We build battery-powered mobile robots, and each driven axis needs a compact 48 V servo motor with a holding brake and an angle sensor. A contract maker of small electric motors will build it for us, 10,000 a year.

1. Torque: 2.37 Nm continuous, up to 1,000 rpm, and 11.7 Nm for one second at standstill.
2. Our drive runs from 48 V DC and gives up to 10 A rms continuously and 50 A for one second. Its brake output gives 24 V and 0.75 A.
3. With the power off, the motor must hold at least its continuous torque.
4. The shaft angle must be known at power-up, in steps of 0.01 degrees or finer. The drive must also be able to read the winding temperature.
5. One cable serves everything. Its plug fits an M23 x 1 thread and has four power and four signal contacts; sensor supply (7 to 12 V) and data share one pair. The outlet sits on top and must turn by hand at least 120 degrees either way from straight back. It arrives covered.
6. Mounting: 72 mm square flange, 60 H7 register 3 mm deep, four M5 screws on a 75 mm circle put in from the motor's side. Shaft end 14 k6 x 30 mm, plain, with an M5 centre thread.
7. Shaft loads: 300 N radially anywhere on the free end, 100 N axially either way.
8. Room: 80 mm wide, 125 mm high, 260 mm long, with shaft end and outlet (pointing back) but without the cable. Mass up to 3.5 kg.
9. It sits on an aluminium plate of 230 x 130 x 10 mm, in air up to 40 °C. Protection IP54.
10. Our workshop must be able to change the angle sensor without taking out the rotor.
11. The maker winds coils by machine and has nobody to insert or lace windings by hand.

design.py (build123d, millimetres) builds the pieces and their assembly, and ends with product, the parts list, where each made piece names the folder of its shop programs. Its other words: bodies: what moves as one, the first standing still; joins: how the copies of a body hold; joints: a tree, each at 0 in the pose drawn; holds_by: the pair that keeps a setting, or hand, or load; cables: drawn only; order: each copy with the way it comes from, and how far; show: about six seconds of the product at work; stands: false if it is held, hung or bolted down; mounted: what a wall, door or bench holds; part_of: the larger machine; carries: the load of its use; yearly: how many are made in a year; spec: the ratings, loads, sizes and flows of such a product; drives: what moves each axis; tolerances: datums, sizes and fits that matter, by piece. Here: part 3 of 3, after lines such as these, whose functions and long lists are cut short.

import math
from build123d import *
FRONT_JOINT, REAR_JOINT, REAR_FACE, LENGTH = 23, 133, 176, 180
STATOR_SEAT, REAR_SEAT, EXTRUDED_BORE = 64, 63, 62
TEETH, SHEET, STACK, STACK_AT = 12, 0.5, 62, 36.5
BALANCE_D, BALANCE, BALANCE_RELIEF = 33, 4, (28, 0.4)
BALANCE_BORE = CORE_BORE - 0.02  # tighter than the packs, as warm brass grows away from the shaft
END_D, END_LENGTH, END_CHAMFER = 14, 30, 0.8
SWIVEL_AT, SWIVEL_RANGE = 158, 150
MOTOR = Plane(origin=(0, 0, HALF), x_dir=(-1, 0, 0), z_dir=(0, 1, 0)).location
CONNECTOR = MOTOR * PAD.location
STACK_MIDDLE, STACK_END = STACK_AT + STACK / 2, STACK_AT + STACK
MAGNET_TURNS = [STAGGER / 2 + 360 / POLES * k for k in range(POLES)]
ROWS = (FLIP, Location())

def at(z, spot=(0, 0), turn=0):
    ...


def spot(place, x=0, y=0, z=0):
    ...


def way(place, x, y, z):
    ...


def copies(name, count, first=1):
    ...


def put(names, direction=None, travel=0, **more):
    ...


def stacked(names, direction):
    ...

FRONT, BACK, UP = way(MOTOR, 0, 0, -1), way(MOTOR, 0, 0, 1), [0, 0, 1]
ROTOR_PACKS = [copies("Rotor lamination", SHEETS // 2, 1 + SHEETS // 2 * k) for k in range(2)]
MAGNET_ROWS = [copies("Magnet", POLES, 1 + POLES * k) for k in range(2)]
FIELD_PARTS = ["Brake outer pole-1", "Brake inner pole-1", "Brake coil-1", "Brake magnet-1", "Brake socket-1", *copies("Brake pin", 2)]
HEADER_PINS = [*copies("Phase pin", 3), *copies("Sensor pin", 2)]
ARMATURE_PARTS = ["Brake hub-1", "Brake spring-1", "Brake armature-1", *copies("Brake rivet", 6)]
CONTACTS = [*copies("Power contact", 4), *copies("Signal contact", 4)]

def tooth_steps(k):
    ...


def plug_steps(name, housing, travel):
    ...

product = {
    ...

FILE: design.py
    # Every screw goes in with threadlocker
    "order": [
        put("Shaft-1"),  # the motor is built up on it: its end stands on the anvil of the nest, so no press fit from the rear loads a bearing
        put("Balance ring-1", BACK, 135),
        {"group": "front pack", "steps": stacked(ROTOR_PACKS[0], FRONT)}, put("@front pack", BACK, 130),
        {"group": "rear pack", "steps": stacked(ROTOR_PACKS[1], BACK)}, put("@rear pack", BACK, 100),
        *[put(name, way(at(0) * row * Rot(0, 0, turn), 0, 1, 0), 6) for names, row in zip(MAGNET_ROWS, ROWS) for name, turn in zip(names, MAGNET_TURNS)],
        put("Balance ring-2", BACK, 75), put("Rotor band-1", in_place="wound"),
        {"group": "front end", "steps": [
            put("Front shield-1"), put("Front seal-1", BACK, 6), put(["Front bearing inner-1", "Front bearing outer-1"], FRONT, 28),
            put("Wave spring-1", FRONT, 16), put("Circlip-1", FRONT, 14)]},
        put("@front end", FRONT, 65),  # the rotor is turned over onto the brake hub's shoulder, and a sleeve presses the inner ring
        {"group": "wound housing", "steps": [
            put("Housing-1"), put("Dowel-1", FRONT, 10), put("Dowel-2", BACK, 10), put(copies("Key pin", 2), [1, 0, 0], 6),
            {"group": "stator", "steps": [
                *[step for k in range(TEETH) for step in tooth_steps(k)],  # a fixture closes all twelve teeth radially at once
                put("Retaining ring-1", FRONT, 15), put("Connection ring-1", BACK, 15),
                {"group": "board", "steps": [put("Star board-1"), put("Phase header-1", BACK, 5), put(HEADER_PINS, BACK, 36), put("Winding sensor-1", FRONT, 5)]},
                put("@board", BACK, 12)]},  # onto the coils' 24 stiff pins
            put("@stator", FRONT, 125)]},  # varnished and baked first; the housing is at 180 C, and the key pins lead a tooth's groove
        put("@wound housing", BACK, 145),  # on guides, so that the magnets can't strike the bore
        put("Brake shim-1", BACK, 65), put(ARMATURE_PARTS, BACK, 65),
        {"group": "rear end", "steps": [
            put("Rear shield-1"), put("Rear seal-1", FRONT, 6), put(["Rear bearing inner-1", "Rear bearing outer-1"], FRONT, 18),
            put(FIELD_PARTS, FRONT, 18), put(copies("Brake screw", 3), FRONT, 30)]},  # in turn to 0.6 Nm: more would dish the flange over the bearing
        put("@rear end", BACK, 52),  # a sleeve through the hub presses the inner ring; the phase header enters its window
        put(copies("Tie bolt", 4), FRONT, 150), put("Snap ring-1", BACK, 36),  # the bolts crosswise to 1.8 Nm: the warm housing stretches them further
        *plug_steps("phase plug", "Phase plug-1", 44), *plug_steps("sensor plug", "Pair plug-1", 44), *plug_steps("brake plug", "Brake plug-1", 42),
        put(["Encoder body-1", "Encoder shaft-1", "Encoder arm-1"], BACK, 32), put("Encoder screw-1", BACK, 28), put(copies("Short screw", 2), BACK, 35),  # the central screw to 1.2 Nm: more would make the cone harder to jack off
        put("Earth lug-1", BACK, 30), put("Earth washer-1", BACK, 30), put("Short screw-3", BACK, 35),
        put("Encoder plug-1", path=[way(MOTOR, 0, 5.5, 0), way(MOTOR, 0, 0, 12)]),
        put("Lead bush-1", UP, 6), put("Base seal-1", UP, 5), put("Connector base-1", UP, 5), put(copies("Base screw", 4), UP, 20), put("Swivel washer-1", UP, 14),
        {"group": "elbow", "steps": [put("Connector elbow-1"), put("Swivel seal-1", [0, 0, -1], 8), put("Swivel clip-1", [0, 0, -1], 5)]},
        put("@elbow", UP, 14),
        {"group": "barrel", "steps": [
            put("Connector barrel-1"),
            {"group": "insert", "steps": [put("Contact insert-1"), put(CONTACTS, FRONT, 22)]},
            put("@insert", BACK, 30)]},
        put("@barrel", way(CONNECTOR, 0.5, 0, 1), 28), put("Shell screw-1", UP, 14),
        put("Cover gasket-1", BACK, 5), put("Rear cover-1", BACK, 8), put(copies("Cover screw", 4), BACK, 12),
        put("Warning label-1", UP, 5), put("Nameplate-1", [1, 0, 0], 5), put("Protective cap-1", BACK, 22),
    ],
    "show": [{"move": {"swivel": -SWIVEL_RANGE}, "seconds": 1}, {"move": {"swivel": 0}, "seconds": 1},
             {"move": {"shaft": 1080}, "seconds": 2, "steady": True}, {"move": {"shaft": 810}, "seconds": 0.7}, {"move": {"shaft": 900}, "seconds": 0.4},
             {"move": {"shaft": 0}, "seconds": 1.4}],
    "tolerances": {"Housing": {"features": [{"at": [STATOR_SEAT / 2, 0, STACK_MIDDLE - FRONT_JOINT], "size": "JS7"}]},
                   "Balance ring": {"features": [{"at": [BALANCE_BORE / 2, 0, BALANCE / 2], "size": "H7"}]}},
    "carries": [{"on": ["Shaft-1"], "newtons": 300}],
    "stands": False, "mounted": ["Front shield-1"], "part_of": "mobile robot platform",
    "spec": {"grams": 2800, "size": [72, 232, 113], "volts": 48, "watts": 250, "ip": 54, "mates": [["Front shield-1", "PCD 75"]],
             "loads": [{"joint": "shaft", "newton_metres": 11.7}, {"on": "Shaft-1", "newtons": 100, "way": BACK, "at": spot(MOTOR, z=-END_LENGTH)}]},
}
